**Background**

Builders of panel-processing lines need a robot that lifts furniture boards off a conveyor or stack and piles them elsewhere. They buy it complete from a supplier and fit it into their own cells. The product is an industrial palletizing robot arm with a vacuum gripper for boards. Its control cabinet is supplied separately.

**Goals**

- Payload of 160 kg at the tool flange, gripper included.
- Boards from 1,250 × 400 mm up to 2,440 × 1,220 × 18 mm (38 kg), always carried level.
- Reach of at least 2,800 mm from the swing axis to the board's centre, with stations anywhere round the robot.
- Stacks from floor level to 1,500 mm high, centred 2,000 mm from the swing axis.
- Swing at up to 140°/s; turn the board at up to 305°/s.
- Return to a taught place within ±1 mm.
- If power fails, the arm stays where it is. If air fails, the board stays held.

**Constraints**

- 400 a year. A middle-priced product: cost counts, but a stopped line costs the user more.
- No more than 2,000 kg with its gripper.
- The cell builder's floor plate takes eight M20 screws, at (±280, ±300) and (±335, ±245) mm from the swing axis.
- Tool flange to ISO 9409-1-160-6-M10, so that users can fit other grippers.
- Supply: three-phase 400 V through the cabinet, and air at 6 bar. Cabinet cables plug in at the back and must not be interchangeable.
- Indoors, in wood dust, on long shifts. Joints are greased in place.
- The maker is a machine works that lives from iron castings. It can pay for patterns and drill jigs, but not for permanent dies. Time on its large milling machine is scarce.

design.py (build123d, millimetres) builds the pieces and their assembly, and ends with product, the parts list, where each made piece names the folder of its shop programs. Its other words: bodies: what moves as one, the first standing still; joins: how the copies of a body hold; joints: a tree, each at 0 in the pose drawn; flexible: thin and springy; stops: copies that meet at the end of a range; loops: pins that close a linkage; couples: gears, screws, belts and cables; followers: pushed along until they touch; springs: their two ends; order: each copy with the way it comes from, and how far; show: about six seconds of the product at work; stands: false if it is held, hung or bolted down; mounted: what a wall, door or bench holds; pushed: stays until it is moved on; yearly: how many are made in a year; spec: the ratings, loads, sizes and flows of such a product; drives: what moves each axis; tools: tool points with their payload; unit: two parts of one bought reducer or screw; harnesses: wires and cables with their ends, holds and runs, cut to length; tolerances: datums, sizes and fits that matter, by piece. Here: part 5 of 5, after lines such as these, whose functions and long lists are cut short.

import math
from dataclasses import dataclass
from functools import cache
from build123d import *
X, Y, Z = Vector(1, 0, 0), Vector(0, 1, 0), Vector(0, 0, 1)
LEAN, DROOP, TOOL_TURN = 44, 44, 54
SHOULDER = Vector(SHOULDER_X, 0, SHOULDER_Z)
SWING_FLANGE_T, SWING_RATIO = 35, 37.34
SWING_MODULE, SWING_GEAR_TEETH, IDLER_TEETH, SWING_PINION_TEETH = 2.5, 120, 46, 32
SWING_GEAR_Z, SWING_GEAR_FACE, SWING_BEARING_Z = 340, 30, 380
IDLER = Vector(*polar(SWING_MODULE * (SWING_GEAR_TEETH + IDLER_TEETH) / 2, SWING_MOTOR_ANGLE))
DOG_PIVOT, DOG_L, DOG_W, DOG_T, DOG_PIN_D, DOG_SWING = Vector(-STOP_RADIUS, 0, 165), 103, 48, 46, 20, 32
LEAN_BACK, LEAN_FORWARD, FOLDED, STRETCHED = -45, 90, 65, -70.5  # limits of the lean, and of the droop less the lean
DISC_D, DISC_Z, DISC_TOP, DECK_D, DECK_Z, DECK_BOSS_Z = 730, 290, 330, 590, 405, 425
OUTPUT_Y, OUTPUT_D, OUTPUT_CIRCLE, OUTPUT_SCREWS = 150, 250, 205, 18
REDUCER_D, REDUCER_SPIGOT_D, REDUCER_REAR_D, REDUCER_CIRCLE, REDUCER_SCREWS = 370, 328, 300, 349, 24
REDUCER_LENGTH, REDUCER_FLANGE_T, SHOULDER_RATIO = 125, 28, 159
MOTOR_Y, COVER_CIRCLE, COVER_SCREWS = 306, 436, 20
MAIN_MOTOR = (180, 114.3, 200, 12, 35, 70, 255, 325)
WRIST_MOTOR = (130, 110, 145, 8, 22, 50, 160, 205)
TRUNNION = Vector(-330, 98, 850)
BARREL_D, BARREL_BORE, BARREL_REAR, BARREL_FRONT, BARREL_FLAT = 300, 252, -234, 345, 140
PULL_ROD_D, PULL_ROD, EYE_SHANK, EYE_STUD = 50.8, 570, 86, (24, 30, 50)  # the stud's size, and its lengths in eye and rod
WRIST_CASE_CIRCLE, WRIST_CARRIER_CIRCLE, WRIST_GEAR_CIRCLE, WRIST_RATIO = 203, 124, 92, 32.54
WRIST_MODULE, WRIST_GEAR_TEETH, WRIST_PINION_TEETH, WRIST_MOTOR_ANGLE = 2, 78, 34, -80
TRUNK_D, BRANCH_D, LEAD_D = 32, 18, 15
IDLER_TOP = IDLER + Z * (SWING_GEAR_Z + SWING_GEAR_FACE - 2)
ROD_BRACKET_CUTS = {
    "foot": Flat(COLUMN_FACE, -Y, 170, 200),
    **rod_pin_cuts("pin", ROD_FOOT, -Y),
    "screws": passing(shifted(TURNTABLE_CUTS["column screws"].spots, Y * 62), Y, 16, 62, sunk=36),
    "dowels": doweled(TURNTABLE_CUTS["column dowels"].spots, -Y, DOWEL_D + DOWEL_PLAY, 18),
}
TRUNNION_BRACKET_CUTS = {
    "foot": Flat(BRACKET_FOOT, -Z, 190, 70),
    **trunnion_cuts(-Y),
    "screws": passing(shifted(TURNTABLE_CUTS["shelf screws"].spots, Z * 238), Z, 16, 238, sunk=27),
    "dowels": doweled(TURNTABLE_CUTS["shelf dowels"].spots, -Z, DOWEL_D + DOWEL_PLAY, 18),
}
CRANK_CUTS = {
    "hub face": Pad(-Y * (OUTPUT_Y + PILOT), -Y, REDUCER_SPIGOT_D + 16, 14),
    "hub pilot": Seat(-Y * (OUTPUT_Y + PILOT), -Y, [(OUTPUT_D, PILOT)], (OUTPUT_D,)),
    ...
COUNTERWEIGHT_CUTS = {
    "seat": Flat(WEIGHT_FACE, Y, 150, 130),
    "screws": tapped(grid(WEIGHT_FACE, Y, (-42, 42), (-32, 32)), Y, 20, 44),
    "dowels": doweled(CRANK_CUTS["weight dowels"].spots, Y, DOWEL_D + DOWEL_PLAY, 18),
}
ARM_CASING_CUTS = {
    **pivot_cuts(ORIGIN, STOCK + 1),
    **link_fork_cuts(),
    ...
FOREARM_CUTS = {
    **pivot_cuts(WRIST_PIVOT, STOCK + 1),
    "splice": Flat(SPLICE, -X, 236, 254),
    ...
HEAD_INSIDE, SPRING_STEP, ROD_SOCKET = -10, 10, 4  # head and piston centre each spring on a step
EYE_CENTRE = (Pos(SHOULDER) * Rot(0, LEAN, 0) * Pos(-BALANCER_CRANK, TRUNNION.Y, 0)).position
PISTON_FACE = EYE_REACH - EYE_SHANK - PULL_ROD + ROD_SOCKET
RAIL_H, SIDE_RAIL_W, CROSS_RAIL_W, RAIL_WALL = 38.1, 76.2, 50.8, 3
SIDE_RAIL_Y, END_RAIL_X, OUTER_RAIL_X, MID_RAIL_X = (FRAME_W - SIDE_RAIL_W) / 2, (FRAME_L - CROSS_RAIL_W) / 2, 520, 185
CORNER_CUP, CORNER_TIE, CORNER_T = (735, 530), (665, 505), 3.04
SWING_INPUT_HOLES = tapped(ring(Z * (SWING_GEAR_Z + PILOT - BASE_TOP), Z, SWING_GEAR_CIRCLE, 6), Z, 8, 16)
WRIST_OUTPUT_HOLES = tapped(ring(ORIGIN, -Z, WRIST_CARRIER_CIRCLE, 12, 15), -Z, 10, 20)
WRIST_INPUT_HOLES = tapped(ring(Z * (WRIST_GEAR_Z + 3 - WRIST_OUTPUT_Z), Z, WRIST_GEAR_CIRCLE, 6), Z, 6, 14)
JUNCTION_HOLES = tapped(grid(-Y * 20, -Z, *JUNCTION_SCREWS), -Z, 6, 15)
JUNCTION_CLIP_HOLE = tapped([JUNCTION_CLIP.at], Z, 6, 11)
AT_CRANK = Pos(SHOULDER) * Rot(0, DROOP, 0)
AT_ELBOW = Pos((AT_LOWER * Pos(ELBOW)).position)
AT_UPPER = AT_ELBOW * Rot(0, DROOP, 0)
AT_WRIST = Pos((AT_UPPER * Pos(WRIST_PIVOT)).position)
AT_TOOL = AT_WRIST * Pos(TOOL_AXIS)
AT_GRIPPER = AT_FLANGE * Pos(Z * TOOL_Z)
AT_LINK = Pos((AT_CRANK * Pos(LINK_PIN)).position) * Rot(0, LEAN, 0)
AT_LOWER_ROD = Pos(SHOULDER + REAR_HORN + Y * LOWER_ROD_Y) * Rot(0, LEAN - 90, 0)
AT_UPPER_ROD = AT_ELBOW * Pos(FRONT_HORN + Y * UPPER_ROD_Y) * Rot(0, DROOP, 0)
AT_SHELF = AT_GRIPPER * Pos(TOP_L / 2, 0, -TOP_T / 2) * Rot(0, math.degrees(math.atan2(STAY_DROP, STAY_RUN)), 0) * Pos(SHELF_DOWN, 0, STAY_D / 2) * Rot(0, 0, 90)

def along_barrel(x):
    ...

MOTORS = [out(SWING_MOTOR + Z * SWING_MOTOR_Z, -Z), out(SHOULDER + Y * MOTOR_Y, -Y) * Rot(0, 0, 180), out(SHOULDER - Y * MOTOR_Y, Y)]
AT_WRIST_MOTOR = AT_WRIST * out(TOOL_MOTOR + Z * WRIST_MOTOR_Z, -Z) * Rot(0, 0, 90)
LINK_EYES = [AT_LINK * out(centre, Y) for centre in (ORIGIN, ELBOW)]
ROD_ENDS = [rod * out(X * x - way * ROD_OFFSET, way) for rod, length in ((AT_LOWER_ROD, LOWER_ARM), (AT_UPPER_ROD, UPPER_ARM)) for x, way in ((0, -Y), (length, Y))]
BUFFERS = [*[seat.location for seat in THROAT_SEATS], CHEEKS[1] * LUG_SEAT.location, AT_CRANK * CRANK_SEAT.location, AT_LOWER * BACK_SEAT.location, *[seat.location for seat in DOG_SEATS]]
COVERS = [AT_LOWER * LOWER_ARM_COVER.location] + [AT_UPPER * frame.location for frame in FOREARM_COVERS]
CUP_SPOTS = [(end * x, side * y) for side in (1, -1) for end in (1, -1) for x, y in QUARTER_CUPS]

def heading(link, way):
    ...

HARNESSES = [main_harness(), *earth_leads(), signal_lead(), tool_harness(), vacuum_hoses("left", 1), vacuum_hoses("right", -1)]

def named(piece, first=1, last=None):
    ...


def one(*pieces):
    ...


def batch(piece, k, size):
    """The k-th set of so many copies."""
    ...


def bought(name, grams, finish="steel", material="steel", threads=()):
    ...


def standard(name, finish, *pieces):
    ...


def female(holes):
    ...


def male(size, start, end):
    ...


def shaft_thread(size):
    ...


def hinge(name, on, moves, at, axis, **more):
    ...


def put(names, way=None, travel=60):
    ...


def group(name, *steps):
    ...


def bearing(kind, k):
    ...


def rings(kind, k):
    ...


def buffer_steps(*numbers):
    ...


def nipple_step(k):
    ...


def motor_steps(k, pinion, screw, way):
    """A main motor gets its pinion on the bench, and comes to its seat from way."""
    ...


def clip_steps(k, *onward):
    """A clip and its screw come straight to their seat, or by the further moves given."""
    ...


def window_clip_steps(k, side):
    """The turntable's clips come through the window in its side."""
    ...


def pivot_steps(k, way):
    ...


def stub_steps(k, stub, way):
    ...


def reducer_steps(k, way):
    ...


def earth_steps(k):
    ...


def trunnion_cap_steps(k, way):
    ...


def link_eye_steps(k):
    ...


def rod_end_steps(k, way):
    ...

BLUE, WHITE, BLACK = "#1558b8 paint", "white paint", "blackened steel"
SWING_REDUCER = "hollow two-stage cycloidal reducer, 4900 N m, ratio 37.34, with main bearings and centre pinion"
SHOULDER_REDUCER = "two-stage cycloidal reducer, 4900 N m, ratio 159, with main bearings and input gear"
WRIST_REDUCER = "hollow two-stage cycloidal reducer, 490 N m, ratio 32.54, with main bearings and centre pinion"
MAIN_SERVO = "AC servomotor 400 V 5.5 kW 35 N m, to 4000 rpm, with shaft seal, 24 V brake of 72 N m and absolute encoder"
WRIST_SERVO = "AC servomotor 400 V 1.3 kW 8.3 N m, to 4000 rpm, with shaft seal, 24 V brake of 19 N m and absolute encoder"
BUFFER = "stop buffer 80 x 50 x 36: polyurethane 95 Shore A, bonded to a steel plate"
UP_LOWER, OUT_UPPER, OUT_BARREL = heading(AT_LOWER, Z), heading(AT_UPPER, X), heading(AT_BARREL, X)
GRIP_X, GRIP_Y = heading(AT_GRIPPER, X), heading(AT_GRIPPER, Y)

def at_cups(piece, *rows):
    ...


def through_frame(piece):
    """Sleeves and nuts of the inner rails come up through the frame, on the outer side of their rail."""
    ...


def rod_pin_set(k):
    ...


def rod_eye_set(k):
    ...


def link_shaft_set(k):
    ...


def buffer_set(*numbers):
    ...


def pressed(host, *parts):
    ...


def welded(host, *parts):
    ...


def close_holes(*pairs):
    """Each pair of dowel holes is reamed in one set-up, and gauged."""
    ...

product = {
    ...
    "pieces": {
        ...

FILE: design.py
        "Swing reducer input": bought(SWING_REDUCER, 6000, threads=female(SWING_INPUT_HOLES)),
        "Shoulder reducer case": bought(SHOULDER_REDUCER, 22000),
        "Shoulder reducer output": bought(SHOULDER_REDUCER, 35000),
        "Shoulder input gear": bought(SHOULDER_REDUCER, 1100),
        "Wrist reducer case": bought(WRIST_REDUCER, 6400),
        "Wrist reducer output": bought(WRIST_REDUCER, 7400, threads=female(WRIST_OUTPUT_HOLES)),
        "Wrist reducer input": bought(WRIST_REDUCER, 800, threads=female(WRIST_INPUT_HOLES)),
        "Main motor": bought(MAIN_SERVO, 28000, "black paint"),
        "Main motor shaft": bought(MAIN_SERVO, 2800, threads=shaft_thread(MAIN_MOTOR)),
        "Wrist motor": bought(WRIST_SERVO, 8200, "black paint"),
        "Wrist motor shaft": bought(WRIST_SERVO, 780, threads=shaft_thread(WRIST_MOTOR)),
        "Gear bearing inner": bought("ball bearing 61826, 130 x 165 x 18", 330),
        "Gear bearing outer": bought("ball bearing 61826, 130 x 165 x 18", 600),
        "Wrist bearing inner": bought("ball bearing 61814, 70 x 90 x 10", 50),
        "Wrist bearing outer": bought("ball bearing 61814, 70 x 90 x 10", 90),
        "Pinion bearing inner": bought("ball bearing 6011, 55 x 90 x 18", 140),
        "Pinion bearing outer": bought("ball bearing 6011, 55 x 90 x 18", 250),
        "Pinion circlip": bought("circlip DIN 471, 55 x 2", 11, BLACK, "spring steel") | {"flexible": True},
        **standard("BEARING 6205", "steel", "Idler bearing inner", "Idler bearing outer"),
        "Needle inner": bought("needle roller bearing RNA4908-RS, sealed inward, on an inner ring 40 x 48 x 22", 90),
        "Needle outer": bought("needle roller bearing RNA4908-RS, sealed inward, on an inner ring 40 x 48 x 22", 140),
        "Eye bearing inner": bought("needle roller bearing RNA5908 with grease groove, on an inner ring 40 x 48 x 40", 170),
        "Eye bearing outer": bought("needle roller bearing RNA5908 with grease groove, on an inner ring 40 x 48 x 40", 200),
        "Pivot cone": bought("tapered roller bearing 32013, 65 x 100 x 23", 430),
        "Pivot cup": bought("tapered roller bearing 32013, 65 x 100 x 23", 200),
        "Link cone": bought("tapered roller bearing 30210, 50 x 90 x 21.75", 350),
        "Link cup": bought("tapered roller bearing 30210, 50 x 90 x 21.75", 190),
        "Rod cone": bought("tapered roller bearing 32007, 35 x 62 x 18", 140),
        "Rod cup": bought("tapered roller bearing 32007, 35 x 62 x 18", 80),
        "Guide seal": bought("lip seal 110 x 130 x 12", 70, "black rubber", "rubber NBR"),
        "Pivot seal": bought("lip seal 90 x 110 x 12", 60, "black rubber", "rubber NBR"),
        "Link seal": bought("lip seal 65 x 80 x 8", 25, "black rubber", "rubber NBR"),
        "Wrist seal": bought("lip seal 55 x 68 x 8", 18, "black rubber", "rubber NBR"),
        "Rod seal": bought("lip seal 45 x 55 x 7", 10, "black rubber", "rubber NBR"),
        **standard("ORING 485x3", "black rubber", "Swing O-ring"),
        **standard("ORING 295x3", "black rubber", "Shoulder O-ring"),
        **standard("ORING 230x3", "black rubber", "Output O-ring"),
        **standard("ORING 200x3", "black rubber", "Carrier O-ring"),
        **standard("ORING 177x3", "black rubber", "Wrist O-ring"),
        **standard("ORING 130x2", "black rubber", "Main motor O-ring"),
        **standard("ORING 118x2", "black rubber", "Wrist motor O-ring"),
        **standard("ORING 112x2", "black rubber", "Guide O-ring"),
        **standard("ORING 57x2", "black rubber", "Wrist tube O-ring"),
        **standard("ORING 85x3", "black rubber", "Flange O-ring"),
        "Pivot end cap": bought("sealing end cap 90 x 10", 60, "black rubber", "rubber NBR"),
        "Rod wiper": bought("rod wiper 50.8 x 63.5 x 6.35", 15, "black rubber", "rubber NBR"),
        "Guide edge sleeve": bought("polyurethane edge sleeve for a 101.6 bore", 22, "black rubber", "TPU"),
        "Wrist edge sleeve": bought("polyurethane edge sleeve for a 47.6 bore", 10, "black rubber", "TPU"),
        "Rail plug": bought("ribbed end plug for box tube 76.2 x 38.1", 12, "white plastic", "LDPE"),
        "Post plug": bought("ribbed end plug for round tube 50.8", 9, "white plastic", "LDPE"),
        "Link shim": bought("shim washer 80 x 89.8 x 0.5", 5),
        "Cap shim": bought("shim washer 55 x 61.8 x 0.5", 2.5),
        "Triangle shim": bought("shim washer 13 x 37 x 0.5", 3.7),
        "Earth lock washer": bought("serrated lock washer DIN 6798 A 6.4", 0.4, "zinc steel"),
        "Grease nipple": bought("grease nipple M10", 9, "zinc steel", threads=male(10, 0, -7)),
        "Pivot nipple": bought("grease nipple M6", 3, "zinc steel", threads=male(6, 0, -5)),
        "Swing drain plug": bought("screw plug DIN 906, M16", 13, "zinc steel", threads=male(16, 0, -10)),
        "Wrist drain plug": bought("screw plug DIN 906, M10", 4, "zinc steel", threads=male(10, 0, -8)),
        "Eye stud": bought("stud DIN 939 M24 x 50, class 10.9", 260, BLACK, threads=male(EYE_STUD[0], EYE_STUD[1], -EYE_STUD[2])),  # drawn up to 110 kN by the rod's flats
        "Buffer plate": bought(BUFFER, 180, "zinc steel"),
        "Buffer": bought(BUFFER, 135, "black rubber", "TPU"),
        "Power socket": bought("heavy-duty bulkhead connector, size 16B, 690 V, with four motor modules and earth terminal", 260, "grey paint", "aluminium"),
        "Signal socket": bought("heavy-duty bulkhead connector, size 10B, with a screened signal module", 190, "grey paint", "aluminium"),
        "Earth bar": bought("earth terminal bar, 7 ways to 10 mm2", 110, "brass", "brass"),
        "User socket": bought("round panel socket, 4 pins, M20", 45, "nickel", "brass", male(20, 0, -18)),
        "Air inlet": bought("push-in bulkhead union for 8 mm hose, M16", 35, "nickel", "brass", male(16, 0, -18)),
        "Junction box": bought("terminal box 200 x 140 x 90 with two sockets and an air union", 1400, "#b4b2aa paint", "aluminium", female(JUNCTION_HOLES) + female(JUNCTION_CLIP_HOLE)),
        "Trunk clip": bought(f"rubber-lined cable clip DIN 3016, {TRUNK_D} mm", 28, "zinc steel"),
        "Branch clip": bought(f"rubber-lined cable clip DIN 3016, {BRANCH_D} mm", 18, "zinc steel"),
        "Lead clip": bought(f"rubber-lined cable clip DIN 3016, {LEAD_D} mm", 16, "zinc steel"),
        "Ejector block": bought("four-zone vacuum ejector manifold 24 V 10 W, IO-Link, with a check valve, a blow-off valve and a vacuum switch to each zone, and a panel sensor", 2600, "white plastic", "aluminium"),
        "Suction cup": bought("bellows suction cup 70 mm on a sprung stem, M16", 190, "#a98f6c plastic", "brass", male(16, RAIL_H + 18, 0)),
        **standard("STANDOFF M3x12", "zinc steel", "Standoff"),
        **standard("STUD M6x16", "zinc steel", "Earth stud"),
        **standard("ISO2338 12x32", "steel", "Dowel"),
        **standard("ISO2338 10x24", "steel", "Tool dowel"),
        **standard("ISO2338 20x100", "steel", "Dog pin"),
        **standard("ISO4032 M4", "zinc steel", "Socket nut"),
        **standard("ISO4032 M6", "zinc steel", "Earth nut"),
        **standard("ISO4035 M16", "zinc steel", "Air inlet nut", "Cup nut"),
        **standard("ISO4035 M20", "zinc steel", "User socket nut"),
        # From M8 up the screws are of class 10.9 or 12.9. These and the screws of gears, pins and caps are set with a compound that locks and seals the thread.
        **standard("ISO4762 M3x6", "zinc steel", "Battery cover screw"),
        **standard("ISO4762 M3x8", "zinc steel", "Board screw"),
        **standard("ISO4762 M4x12", "zinc steel", "Socket screw"),
        **standard("ISO4762 M5x16", "zinc steel", "Ejector screw"),
        **standard("ISO4762 M6x10", "zinc steel", "Clip screw"),
        **standard("ISO4762 M6x12", "zinc steel", "Plate screw", "Cover screw", "Earth screw"),
        **standard("ISO4762 M6x20", BLACK, "Wrist gear screw", "Guide screw", "Trunk bracket screw"),
        **standard("ISO4762 M6x40", BLACK, "Junction screw"),
        **standard("ISO4762 M8x16", BLACK, "Stand screw", "Buffer screw"),
        **standard("ISO4762 M8x25", BLACK, "Box screw"),
        **standard("ISO4762 M8x30", BLACK, "Swing gear screw", "Wrist motor screw", "Wrist pinion screw"),
        **standard("ISO4762 M8x35", BLUE, "Head screw"),
        **standard("ISO4762 M10x25", BLUE, "Stub screw"),
        **standard("ISO4762 M10x35", BLACK, "Gripper screw"),
        **standard("ISO4762 M10x40", BLACK, "Upper flange screw", "Wrist case screw", "Flange screw"),
        **standard("ISO4762 M12x35", BLACK, "Main motor screw"),
        **standard("ISO4762 M12x40", BLUE, "Splice screw"),
        **standard("ISO4762 M12x50", BLACK, "Upper case screw"),
        **standard("ISO4762 M12x55", BLUE, "Swing case screw"),
        **standard("ISO4762 M12x70", BLUE, "Lower case screw"),
        **standard("ISO4762 M12x90", BLACK, "Input gear screw"),
        **standard("ISO4762 M12x130", BLACK, "Output screw"),
        **standard("ISO4762 M12x150", BLACK, "Swing pinion screw"),
        **standard("ISO4762 M16x40", BLUE, "Stop bracket screw"),
        **standard("ISO4762 M16x50", BLUE, "Rod bracket screw"),
        **standard("ISO4762 M16x60", BLACK, "Swing carrier screw"),
        **standard("ISO4762 M16x240", BLUE, "Trunnion bracket screw"),
        **standard("ISO4762 M20x50", BLACK, "Piston screw"),
        **standard("ISO4762 M20x70", BLUE, "Weight screw"),
        **standard("ISO10642 M5x16", BLACK, "Wrist tube screw"),
        **standard("ISO10642 M6x20", BLUE, "Link shaft screw", "Link cap screw", "Triangle cap screw", "Cap screw", "Balancer shaft screw"),
        **standard("ISO10642 M8x25", BLUE, "Barrel cover screw"),
        **standard("ISO10642 M10x70", BLACK, "Idler screw"),
        **standard("ISO10642 M12x30", BLACK, "Triangle screw"),
        **standard("ISO10642 M12x40", BLUE, "Sleeve screw"),
        **standard("ISO10642 M12x120", BLACK, "Rod screw"),
    },
    "bodies": {
        "base": one("Base"),
        "swing dog": one("Stop dog"),
        "turntable": [*one("Turntable", "Swing reducer case", "Swing O-ring", "Gear bearing outer", "Guide seal", "Idler pin", "Idler screw", "Cable stand",
                           "Lower motor flange", "Upper motor flange", "Rod bracket", "Trunnion bracket", "Pinion bearing outer", "Stop pin"),
                      *named("Swing case screw", 1, 24), *named("Idler bearing inner", 1, 2), *named("Stand screw", 1, 2), *buffer_set(1, 2, 3, 4), *named("Main motor", 1, 3), *named("Main motor screw", 1, 12),
                      *named("Shoulder reducer case", 1, 2), *named("Lower case screw", 1, REDUCER_SCREWS), *named("Upper case screw", 1, REDUCER_SCREWS), *named("Upper flange screw", 1, COVER_SCREWS),
                      *named("Grease nipple", 1, 6), *named("Dowel", 1, 4), *named("Rod bracket screw", 1, 4), *named("Trunnion bracket screw", 1, 2), *named("Needle outer", 1, 2),
                      *named("Bearing cap", 5, 6), *named("Cap shim", 5, 6), *named("Thrust pad", 1, 2), *named("Cap screw", 17, 24), *rod_pin_set(1),
                      *named("Shoulder O-ring", 1, 2), *named("Main motor O-ring", 1, 3), *named("Pivot nipple", 10, 11),
                      *named("Trunk clip", 2, 3), "Branch clip-1", *named("Lead clip", 1, 3), *named("Clip screw", 2, 4), *named("Clip screw", 11, 13)],
        "swing gear": [*one("Swing reducer input", "Swing gear", "Gear bearing inner"), *named("Swing gear screw", 1, 6)],
        "idler": ["Idler gear-1", *named("Idler bearing outer", 1, 2)],
        "swing rotor": one("Main motor shaft", "Swing pinion", "Swing pinion screw", "Pinion bearing inner", "Pinion circlip"),
        "lower rotor": ["Main motor shaft-2", "Shoulder input gear-1", "Input gear screw-1"],
        "upper rotor": ["Main motor shaft-3", "Shoulder input gear-2", "Input gear screw-2"],
        "lower arm": [*one("Lower arm", "Shoulder reducer output", "Pivot stub", "Triangle stub", "Triangle washer", "Triangle screw", "Balancer shaft", "Arm cover"),
                      *one("Output O-ring", "Triangle shim", "Stub shim", "Pivot nipple"), "Stub shim-4", "Pivot nipple-4", *buffer_set(6), "Earth screw-2", "Earth lock washer-2",
                      *batch("Output screw", 1, OUTPUT_SCREWS), *batch("Stub screw", 1, 6), *batch("Stub screw", 4, 6), "Pivot cone-1", "Pivot cone-4", *named("Link cone", 5, 6),
                      "Eye bearing inner-1", *named("Balancer shaft screw", 1, 3), *named("Cover screw", 1, 4), *named("Branch clip", 2, 3), *named("Clip screw", 5, 6)],
        "crank": [*one("Crank", "Counterweight"), "Shoulder reducer output-2", "Output O-ring-2", *batch("Output screw", 2, OUTPUT_SCREWS), *named("Weight screw", 1, 4), *named("Dowel", 5, 6), *link_shaft_set(1), *buffer_set(5)],
        "rear link": ["Rear link-1", *named("Link cap", 1, 2), *named("Link shim", 1, 2), *named("Link cap screw", 1, 8), *named("Link cup", 1, 4), *named("Link seal", 1, 4), *named("Pivot nipple", 12, 13)],
        "upper arm": [*one("Arm casing", "Forearm"), *named("Splice screw", 1, 10), *named("Dowel", 7, 8), *named("Pivot cup", 1, 4), *named("Pivot seal", 1, 4), *link_shaft_set(2),
                      *named("Arm cover", 2, 3), *named("Cover screw", 5, 12), *named("Branch clip", 4, 6), *named("Clip screw", 7, 9), *named("Pivot end cap", 1, 4), "Earth screw-3", "Earth lock washer-3"],
        "triangle": [*one("Triangle", "Triangle spacer", "Triangle cap"), *named("Triangle cap screw", 1, 4), *named("Link cup", 5, 6), "Link seal-5", "Pivot nipple-5", *rod_pin_set(2), *rod_pin_set(3)],
        "lower rod": ["Lower rod-1", *rod_eye_set(1), *rod_eye_set(2)],
        "upper rod": ["Upper rod-1", *rod_eye_set(3), *rod_eye_set(4)],
        "barrel": [*one("Barrel", "Barrel head", "Guide sleeve", "Rod wiper", "Barrel cover", "Outer spring", "Inner spring"), *named("Guide bush", 1, 2), "Pivot nipple-15",
                   *named("Head screw", 1, 12), *named("Barrel cover screw", 1, 6), *named("Needle inner", 1, 2)],
        "pull rod": [*one("Pull rod", "Piston", "Piston screw", "Eye stud", "Balancer eye", "Eye ring"), "Eye bearing outer-1", "Pivot nipple-14"],
        "wrist": [*one("Wrist housing", "Wrist reducer case", "Wrist O-ring", "Wrist motor", "Wrist seal", "Wrist bearing outer", "Junction box"), *named("Wrist case screw", 1, 8), *named("Wrist motor screw", 1, 4),
                  *named("Junction screw", 1, 4), *named("Pivot stub", 2, 3), *named("Stub screw", 7, 18), *named("Pivot cone", 2, 3), *named("Grease nipple", 7, 8), *rod_pin_set(4), "Branch clip-7", "Clip screw-10",
                  *named("Stub shim", 2, 3), *named("Pivot nipple", 2, 3), "Wrist motor O-ring-1", "Lead clip-4", "Clip screw-14"],
        "wrist gear": [*one("Wrist reducer input", "Wrist gear", "Wrist bearing inner"), *named("Wrist gear screw", 1, 6)],
        "wrist rotor": one("Wrist motor shaft", "Wrist pinion", "Wrist pinion screw"),
        "tool": [*one("Wrist reducer output", "Flange O-ring", "Tool flange", "Wrist tube", "Tool dowel", "Top plate", "Valve shelf", "Ejector block"), *named("Flange screw", 1, 12), *named("Gripper screw", 1, 6),
                 *one("Wrist tube O-ring", "Wrist drain plug", "Coil tray", "Coil post", "Post plug"), *named("Wrist tube screw", 1, 4), *named("Wrist edge sleeve", 1, 2), "Lead clip-5", "Clip screw-15",
                 *named("Corner plate", 1, 4), *named("Rail plug", 1, 4),
                 *[copy for piece in ("Side rail", "End rail", "Outer rail", "Cross rail", "Cross brace", "Side plate", "Middle stay") for copy in named(piece, 1, 2)],
                 *named("Corner stay", 1, 4), *named("Hose duct", 1, 4), *named("Ejector screw", 1, 4), *[copy for piece in ("Suction cup", "Cup sleeve", "Cup nut") for copy in named(piece, 1, len(CUP_SPOTS))]],
    },
    "joins": [
        *pressed("Guide tube-1", *named("Guide edge sleeve", 1, 2)), *pressed("Wrist tube-1", *named("Wrist edge sleeve", 1, 2)),
        *[[f"Buffer-{k}", f"Buffer plate-{k}", "glue"] for k in range(1, len(BUFFERS) + 1)],  # bonded by their maker
        *pressed("Stop bracket-1", "Dog pin-1"), *pressed("Swing pinion-1", "Pinion bearing inner-1"),
        *pressed("Battery cover-1", *named("Standoff", 1, 4)), *pressed("Connector plate-1", *named("Earth stud", 1, 2)),
        *pressed("Turntable-1", "Stop pin-1", "Guide seal-1", "Needle outer-1", *named("Dowel", 1, 4)), *pressed("Trunnion bracket-1", "Needle outer-2"),
        *pressed("Swing gear-1", "Gear bearing inner-1"), *pressed("Idler gear-1", *named("Idler bearing outer", 1, 2)),
        *pressed("Crank-1", *named("Dowel", 5, 6)), *pressed("Rear link-1", *named("Link cup", 1, 4), "Link seal-1", "Link seal-3"),
        *[join for k in (1, 2) for join in pressed(f"Link shaft-{k}", *batch("Link cone", k, 2)) + pressed(f"Link cap-{k}", f"Link seal-{2 * k}")],
        *pressed("Arm casing-1", "Pivot cup-1", "Pivot cup-4", "Pivot seal-1", "Pivot seal-4", *named("Dowel", 7, 8)), *pressed("Forearm-1", *named("Pivot cup", 2, 3), *named("Pivot seal", 2, 3)),
        *pressed("Arm casing-1", "Pivot end cap-1", "Pivot end cap-4"), *pressed("Forearm-1", *named("Pivot end cap", 2, 3)),
        *pressed("Triangle stub-1", *named("Link cone", 5, 6)),
        *pressed("Triangle-1", *named("Link cup", 5, 6), "Link seal-5"),
        *pressed("Lower rod-1", *named("Rod cup", 1, 4), *named("Rod seal", 1, 2)), *pressed("Upper rod-1", *named("Rod cup", 5, 8), *named("Rod seal", 3, 4)),
        *[join for k in (1, 2, 3, 4) for join in pressed(f"Rod pin-{k}", *batch("Rod cone", k, 2))],
        *pressed("Barrel-1", *named("Needle inner", 1, 2)), *pressed("Barrel head-1", "Guide sleeve-1"), *pressed("Guide sleeve-1", *named("Guide bush", 1, 2), "Rod wiper-1"),
        *pressed("Balancer eye-1", "Eye bearing outer-1", "Eye ring-1"),
        *pressed("Wrist housing-1", "Wrist seal-1"), *pressed("Wrist gear-1", "Wrist bearing inner-1"), *pressed("Tool flange-1", "Tool dowel-1"),
        *welded("Coil tray-1", "Coil post-1"), *pressed("Coil post-1", "Post plug-1"), *welded("Valve shelf-1", "Middle stay-1", *named("Corner stay", 1, 2)),
        *[join for k in (1, 2) for join in pressed(f"Side rail-{k}", *batch("Rail plug", k, 2))
          + welded(f"Side rail-{k}", *named("End rail", 1, 2), *named("Outer rail", 1, 2), *named("Cross rail", 1, 2), f"Side plate-{k}", *batch("Hose duct", k, 2), *batch("Corner plate", k, 2))
          + welded(f"Cross rail-{k}", f"Cross brace-{k}", "Coil tray-1") + welded(f"End rail-{k}", f"Middle stay-{k}", *batch("Corner stay", k, 2), f"Corner plate-{k}", f"Corner plate-{k + 2}")
          + welded("Top plate-1", f"Cross brace-{k}", f"Side plate-{k}", f"Middle stay-{k}", *batch("Corner stay", k, 2))],
    ],
    # The ranges are the controller's, and buffers stand just past both ends of axes 1 and 2 and of the angle between the arms. The controller also keeps
    # the gripper off the floor and the robot; here each arm has its whole range with the other at one fixed angle
    "joints": [
        hinge("swing", "base", "turntable", Z * DISC_Z, Z, range=[-180, 180]),
        hinge("swing dog", "base", "swing dog", DOG_PIVOT, X, range=[0, 2 * DOG_SWING]),
        hinge("lower arm", "turntable", "lower arm", SHOULDER, Y, range=[LEAN_BACK - LEAN, LEAN_FORWARD - LEAN], after={"upper arm": LEAN_BACK + FOLDED - DROOP}),
        hinge("upper arm", "turntable", "crank", SHOULDER, Y, range=[55 + STRETCHED - DROOP, 55 + FOLDED - DROOP], after={"lower arm": 55 - LEAN}),
        hinge("elbow", "lower arm", "upper arm", AT_ELBOW.position, Y),
        hinge("crank pin", "crank", "rear link", AT_LINK.position, Y),
        hinge("triangle", "lower arm", "triangle", AT_ELBOW.position, Y),
        hinge("lower rod", "turntable", "lower rod", AT_LOWER_ROD.position, Y),
        hinge("upper rod", "triangle", "upper rod", AT_UPPER_ROD.position, Y),
        hinge("wrist pivot", "upper arm", "wrist", AT_WRIST.position, Y),
        hinge("tool", "wrist", "tool", AT_TOOL.position, Z, range=[-360, 360]),
        hinge("trunnion", "turntable", "barrel", TRUNNION, Y),
        {"name": "balancer", "type": "slide", "on": "barrel", "moves": "pull rod", "at": TRUNNION, "axis": OUT_BARREL},
        hinge("swing gear", "turntable", "swing gear", Z * SWING_GEAR_Z, Z),
        hinge("idler", "turntable", "idler", IDLER_TOP, Z),
        hinge("swing rotor", "turntable", "swing rotor", MOTORS[0].position, Z),
        hinge("lower rotor", "turntable", "lower rotor", SHOULDER, Y),
        hinge("upper rotor", "turntable", "upper rotor", SHOULDER, Y),
        hinge("wrist gear", "wrist", "wrist gear", AT_TOOL.position, Z),
        hinge("wrist rotor", "wrist", "wrist rotor", AT_WRIST_MOTOR.position, Z),
    ],
    "stops": [
        {"joint": "swing dog", "at": 0, "between": ["Stop dog-1", "Buffer-7"]},
        {"joint": "swing dog", "at": 2 * DOG_SWING, "between": ["Stop dog-1", "Buffer-8"]},
        {"joint": "lower arm", "at": LEAN_BACK - LEAN, "between": ["Lower arm-1", "Buffer-4"]},
        {"joint": "lower arm", "at": LEAN_FORWARD - LEAN, "between": ["Lower arm-1", "Buffer-2"]},
    ],
    "followers": [{"joint": "swing dog", "between": one("Stop dog", "Stop pin"), "pushed": True}],
    "loops": [
        {"between": ["rear link", "upper arm"], "at": LINK_EYES[1].position, "axis": Y},
        {"between": ["lower rod", "triangle"], "at": ROD_ENDS[1].position, "axis": Y},
        {"between": ["upper rod", "wrist"], "at": ROD_ENDS[3].position, "axis": Y},
        {"between": ["pull rod", "lower arm"], "at": EYE_CENTRE, "axis": Y},
    ],
    "couples": [
        {"follows": "swing gear", "drive": "swing", "ratio": -SWING_RATIO, "between": one("Swing reducer input", "Swing reducer carrier"), "unit": True},
        {"follows": "idler", "drive": "swing gear", "ratio": -SWING_GEAR_TEETH / IDLER_TEETH, "between": one("Idler gear", "Swing gear")},
        {"follows": "swing rotor", "drive": "idler", "ratio": -IDLER_TEETH / SWING_PINION_TEETH, "between": one("Swing pinion", "Idler gear")},
        {"follows": "lower rotor", "drive": "lower arm", "ratio": SHOULDER_RATIO, "between": one("Shoulder input gear", "Shoulder reducer output"), "unit": True},
        {"follows": "upper rotor", "drive": "upper arm", "ratio": SHOULDER_RATIO, "between": ["Shoulder input gear-2", "Shoulder reducer output-2"], "unit": True},
        {"follows": "wrist gear", "drive": "tool", "ratio": WRIST_RATIO, "between": one("Wrist reducer input", "Wrist reducer output"), "unit": True},
        {"follows": "wrist rotor", "drive": "wrist gear", "ratio": -WRIST_GEAR_TEETH / WRIST_PINION_TEETH, "between": one("Wrist pinion", "Wrist gear")},
    ],
    "springs": [{"copy": copy, "from": ["pull rod", along_barrel(PISTON_FACE + step).position], "to": ["barrel", along_barrel(BARREL_FRONT + HEAD_INSIDE - step).position]}
                for copy, step in (("Outer spring-1", 0), ("Inner spring-1", SPRING_STEP))],
    # Motor torque (35 and 88 N m; 8.3 and 23 N m at the tool) times ratio times 0.8, and no more than the reducer bears.
    # Weight and payload ask at most 3100 N m of the upper arm's drive and 7200 of the lower arm, of which the balancer leaves its drive 2300.
    # The speeds are top speeds. Rated torque holds to 1500 rpm (57 degrees a second at the arms); loaded lifts pass that for a moment, within the peak.
    "drives": [
        {"joint": "swing", "by": ["Main motor-1", "Main motor shaft-1"], "rated": 3900, "peak": 9800, "speed": 140, "brake": True},
        {"joint": "lower arm", "by": ["Main motor-2", "Main motor shaft-2"], "rated": 4450, "peak": 11100, "speed": 140, "brake": True},
        {"joint": "upper arm", "by": ["Main motor-3", "Main motor shaft-3"], "rated": 4450, "peak": 11100, "speed": 140, "brake": True},
        {"joint": "tool", "by": one("Wrist motor", "Wrist motor shaft"), "rated": 490, "peak": 1225, "speed": 305, "brake": True},
    ],
    "tools": [{"on": "Tool flange-1", "at": AT_GRIPPER.position, "payload_kg": 160}],
    "tolerances": {
        "Trunnion bracket": close_holes(TRUNNION_BRACKET_CUTS["dowels"]),
        "Rod bracket": close_holes(ROD_BRACKET_CUTS["dowels"]),
        "Crank": close_holes(CRANK_CUTS["weight dowels"]),
        "Counterweight": close_holes(COUNTERWEIGHT_CUTS["dowels"]),
        "Arm casing": close_holes(ARM_CASING_CUTS["splice dowels"]),
        "Forearm": close_holes(FOREARM_CUTS["splice dowels"]),
    },
    "harnesses": HARNESSES,
    "order": [
        group("swing unit",
              put("Turntable-1"), put("Guide seal-1", -Z, 140), put("Stop pin-1", -Z),
              group("idler", put("Idler gear-1"), put(rings("Idler bearing", 2), -Z), put(rings("Idler bearing", 1), -Z)),
              {"put": ["@idler"], "path": [-Z * 4, IDLER.normalized() * -60, -Z * 100]}, put("Idler pin-1", -Z, 110), put("Idler screw-1", -Z, 130),
              group("swing reducer", put(one("Swing reducer case", "Swing reducer carrier", "Swing reducer input")), put("Swing O-ring-1", Z), put("Carrier O-ring-1", -Z),
                    put("Swing gear-1", Z), put(named("Swing gear screw", 1, 6), Z), put(rings("Gear bearing", 1), Z)),  # warmed; its outer ring then slides into the casting
              put("@swing reducer", -Z, 130), put(named("Swing case screw", 1, 24), -Z, 150),
              group("swing stop", put("Stop bracket-1"), *buffer_steps(7, 8), put("Stop dog-1", Z), put("Dog pin-1", -X, 110)),
              group("base", put("Base-1"), put("Swing drain plug-1", Y), put("@swing stop", Z), put(named("Stop bracket screw", 1, 4), Z)),
              put("@base", -Z, 280), put(named("Swing carrier screw", 1, 18), -Z, 210),
              group("guide tube", put("Guide tube-1"), put("Guide O-ring-1", Z, 310), put("Guide edge sleeve-1", -Z)),
              put("@guide tube", -Z, 450), put(named("Guide screw", 1, 4), -Z, 160), put("Guide edge sleeve-2", Z)),  # built upside down and then turned over
        put("@swing unit"), put("Cable stand-1", Z, 700), put(named("Stand screw", 1, 2), Z, 700), put(named("Grease nipple", 1, 2), Z), *buffer_steps(1, 2, 3),
        group("swing pinion", put("Swing pinion-1"), put(rings("Pinion bearing", 1), Z, 160), put("Pinion circlip-1", Z, 140)),
        *motor_steps(1, "@swing pinion", "Swing pinion screw-1", Z),
        group("balancer",  # a press closes the springs until the piston is screwed on; a split collar under the eye then keeps the piston off the barrel's floor
              group("guide sleeve", put("Guide sleeve-1"), put("Guide bush-1", -OUT_BARREL), put("Guide bush-2", OUT_BARREL), put("Rod wiper-1", OUT_BARREL)),
              put("Barrel head-1"), put("@guide sleeve", OUT_BARREL, 320), nipple_step(15),
              group("pull rod", put("Balancer eye-1"), put(rings("Eye bearing", 1), Y), put("Eye ring-1", Y), nipple_step(14), put("Eye stud-1", -OUT_BARREL), put("Pull rod-1", -OUT_BARREL)),
              put("@pull rod", OUT_BARREL, 560), put("Inner spring-1", -OUT_BARREL, 480), put("Outer spring-1", -OUT_BARREL, 480), put("Piston-1", -OUT_BARREL), put("Piston screw-1", -OUT_BARREL),
              put("Barrel-1", -OUT_BARREL, 560), put(named("Head screw", 1, 12), OUT_BARREL), put("Barrel cover-1", -OUT_BARREL), put(named("Barrel cover screw", 1, 6), -OUT_BARREL)),
        {"put": ["@balancer"], "path": [-Y * 45, Z * 500]},
        put(rings("Needle", 1), Y), {"put": ["Trunnion bracket-1"], "path": [-Y * 60, Z * 400]}, {"put": named("Dowel", 1, 2), "path": [-Z * 70, -Y * 150]},
        put(named("Trunnion bracket screw", 1, 2), Z, 300), put(rings("Needle", 2), -Y),
        *trunnion_cap_steps(1, Y), *trunnion_cap_steps(2, -Y),
        group("lower arm", put("Lower arm-1"), *buffer_steps(6)), put("@lower arm", UP_LOWER, 500),
        *reducer_steps(1, Y), put("Lower motor flange-1", Y, 120), put(named("Lower case screw", 1, REDUCER_SCREWS), Y, 120), put(named("Grease nipple", 3, 4), Y),
        *motor_steps(2, "Shoulder input gear-1", "Input gear screw-1", Y),
        group("upper arm",
              put("Arm casing-1"), *pivot_steps(1, -Y), *pivot_steps(4, Y), put(named("Dowel", 7, 8), OUT_UPPER),
              put("Forearm-1", OUT_UPPER), put(named("Splice screw", 1, 10), OUT_UPPER, 45), *pivot_steps(2, -Y), *pivot_steps(3, Y)),
        put("@upper arm", UP_LOWER, 250), *stub_steps(1, "Pivot stub-1", -Y), *stub_steps(4, "Triangle stub-1", Y),
        group("triangle", put("Triangle-1"), put("Link seal-5", Y, 100)), put("@triangle", Y, 100), put(bearing("Link", 5), Y, 110), put("Triangle spacer-1", Y, 90), put(bearing("Link", 6), Y, 90),
        put("Triangle shim-1", Y), put("Triangle washer-1", Y), put("Triangle screw-1", Y, 70), put("Triangle cap-1", Y), put(named("Triangle cap screw", 1, 4), Y), nipple_step(5),
        group("lower rod", put("Rod bracket-1"), put("Lower rod-1", -Y, 100), *rod_end_steps(1, -Y)),
        put(named("Dowel", 3, 4), Y), put("@lower rod", Y, 100), put(named("Rod bracket screw", 1, 4), Y, 100), *rod_end_steps(2, Y),
        put("Balancer shaft-1", -Y, 125), put(named("Balancer shaft screw", 1, 3), -Y, 30),
        group("crank", put("Crank-1"), *buffer_steps(5), put(named("Dowel", 5, 6), -Y), put("Counterweight-1", -Y), put(named("Weight screw", 1, 4), Y, 90)), put("@crank", -OUT_UPPER, 500),
        *reducer_steps(2, -Y), put(named("Upper case screw", 1, REDUCER_SCREWS), -Y, 120),
        group("upper motor flange", put("Upper motor flange-1"), *buffer_steps(4)), put("@upper motor flange", -Y, 120),
        put(named("Upper flange screw", 1, COVER_SCREWS), -Y, 140), put(named("Grease nipple", 5, 6), -Y),
        *motor_steps(3, "Shoulder input gear-2", "Input gear screw-2", -Y),
        group("rear link", put("Rear link-1"), *link_eye_steps(1), *link_eye_steps(2)), put("@rear link", heading(AT_CRANK, Vector(-1, 0, 0.3)), 500),
        put(named("Link shaft", 1, 2), -Y, 135), put(named("Link shaft screw", 1, 8), -Y, 30), put(named("Link sleeve", 1, 2), Y, 50), put(named("Sleeve screw", 1, 2), Y, 50),

        group("wrist",
              put("Wrist housing-1"), put("Wrist seal-1", -Z, 160),
              group("wrist reducer", put(one("Wrist reducer case", "Wrist reducer output", "Wrist reducer input")), put("Wrist O-ring-1", Z), put("Flange O-ring-1", -Z),
                    put("Wrist gear-1", Z), put(named("Wrist gear screw", 1, 6), Z), put(rings("Wrist bearing", 1), Z)),
              put("@wrist reducer", -Z, 130), put(named("Wrist case screw", 1, 8), -Z, 90),
              group("tool flange", put("Tool flange-1"), put("Wrist drain plug-1", -GRIP_X), put("Tool dowel-1", -Z)), put("@tool flange", -Z), put(named("Flange screw", 1, 12), -Z, 70),
              group("wrist tube", put("Wrist tube-1"), put("Wrist tube O-ring-1", Z, 200), put("Wrist edge sleeve-1", -Z)),
              put("@wrist tube", -Z, 210), put(named("Wrist tube screw", 1, 4), -Z), put("Wrist edge sleeve-2", Z),
              put(named("Grease nipple", 7, 8), Z), put("Junction box-1", -Y, 30), put(named("Junction screw", 1, 4), Y),
              group("wrist motor", put(one("Wrist motor", "Wrist motor shaft")), put("Wrist motor O-ring-1", -Z), put("Wrist pinion-1", -Z), put("Wrist pinion screw-1", -Z)),
              put("@wrist motor", Z, 600), put(named("Wrist motor screw", 1, 4), Z, 40)),
        put("@wrist", OUT_UPPER, 300), *stub_steps(2, "Pivot stub-2", -Y), *stub_steps(3, "Pivot stub-3", Y),
        put("Upper rod-1", heading(AT_UPPER, Z), 200), *rod_end_steps(3, -Y), *rod_end_steps(4, Y),
        *earth_steps(1), put("Connector box-1", -X), put(named("Box screw", 1, 4), -X, 180),
        # The main harness is drawn in here, with its clips open, and is fixed through the hand holes
        group("trunk bracket", put("Trunk bracket-1"), *clip_steps(1)), {"put": ["@trunk bracket"], "path": [Z * 5, -X * 230]}, put(named("Trunk bracket screw", 1, 2), -X, 180),
        *[step for k, side in ((2, -Y), (3, -Y), (4, -Y), (11, -Y), (12, Y), (13, -Y)) for step in window_clip_steps(k, side)],
        *[step for k in range(5, 11) for step in clip_steps(k)], *earth_steps(2), *earth_steps(3),
        group("connector plate",
              put("Connector plate-1"), put(one("Power socket", "Signal socket"), -X), put(named("Socket screw", 1, 8), -X), put(named("Socket nut", 1, 8), X),
              put(one("User socket", "Air inlet"), -X), put(one("User socket nut", "Air inlet nut"), X),
              put(named("Earth stud", 1, 2), -X), put("Earth bar-1", X), put(named("Earth lock washer", 4, 5), X), put(named("Earth nut", 1, 2), X)),
        put("@connector plate", -X), put(named("Plate screw", 1, 6), -X),
        group("battery cover", put("Battery cover-1"), put(named("Standoff", 1, 4), -X), put("Battery board-1", X), put(named("Board screw", 1, 4), X)),
        put("@battery cover", -X), put(named("Battery cover screw", 1, 4), -X),
        *[step for k, cover in enumerate(COVERS, 1) for step in (put(f"Arm cover-{k}", heading(cover, Z)), put(batch("Cover screw", k, 4), heading(cover, Z)))],
        group("gripper",
              put("Side rail-1"), put(named("End rail", 1, 2) + named("Outer rail", 1, 2) + named("Cross rail", 1, 2), -GRIP_Y), put("Side rail-2", -GRIP_Y),
              put(named("Corner plate", 1, 4), Z), put("Coil tray-1", Z), put("Coil post-1", Z), put(named("Cross brace", 1, 2), Z),
              put("Top plate-1", Z), put(named("Middle stay", 1, 2) + named("Corner stay", 1, 4), Z, 400), put(named("Side plate", 1, 2), Z, 400), put(named("Hose duct", 1, 4), Z),
              *[put(names, heading(AT_SHELF, Z)) for names in ("Valve shelf-1", "Ejector block-1", named("Ejector screw", 1, 4))],
              put(["Rail plug-1", "Rail plug-3"], GRIP_X), put(["Rail plug-2", "Rail plug-4"], -GRIP_X),
              {"put": ["Post plug-1"], "path": [Z * 15, GRIP_Y * 200, -Z * 400]},
              put(at_cups("Cup sleeve", CORNER_CUP[0]), -Z), put(at_cups("Cup sleeve", END_RAIL_X), Z), *through_frame("Cup sleeve"),
              put(named("Suction cup", 1, len(CUP_SPOTS)), -Z, 90), put(at_cups("Cup nut", CORNER_CUP[0], END_RAIL_X), Z), *through_frame("Cup nut")),
        {"put": ["@gripper"], "path": [-Z * 20, X * 600]}, {"put": named("Gripper screw", 1, 6), "path": [-Z * 80, GRIP_Y * 130, (GRIP_Y - Z) * 100, -Z * 400]},
        *clip_steps(14), *clip_steps(15, -GRIP_Y * 100, -Z * 300),
    ],
    "show": [
        {"move": {"lower arm": -40, "upper arm": -42}, "seconds": 1.3},
        {"move": {"swing": 110, "tool": -180}, "seconds": 1.6},
        {"move": {"lower arm": 18, "upper arm": -20}, "seconds": 1.2},
        {"move": {"lower arm": -52, "upper arm": -35}, "seconds": 1.2},
        {"move": {"swing": 0, "tool": 0}, "seconds": 1.5},
        {"move": {"lower arm": 0, "upper arm": 0}, "seconds": 1.2},
    ],
    "stands": False,
    "mounted": ["Base-1"],
    "spec": {"grams": 1750000, "volts": 400},
}
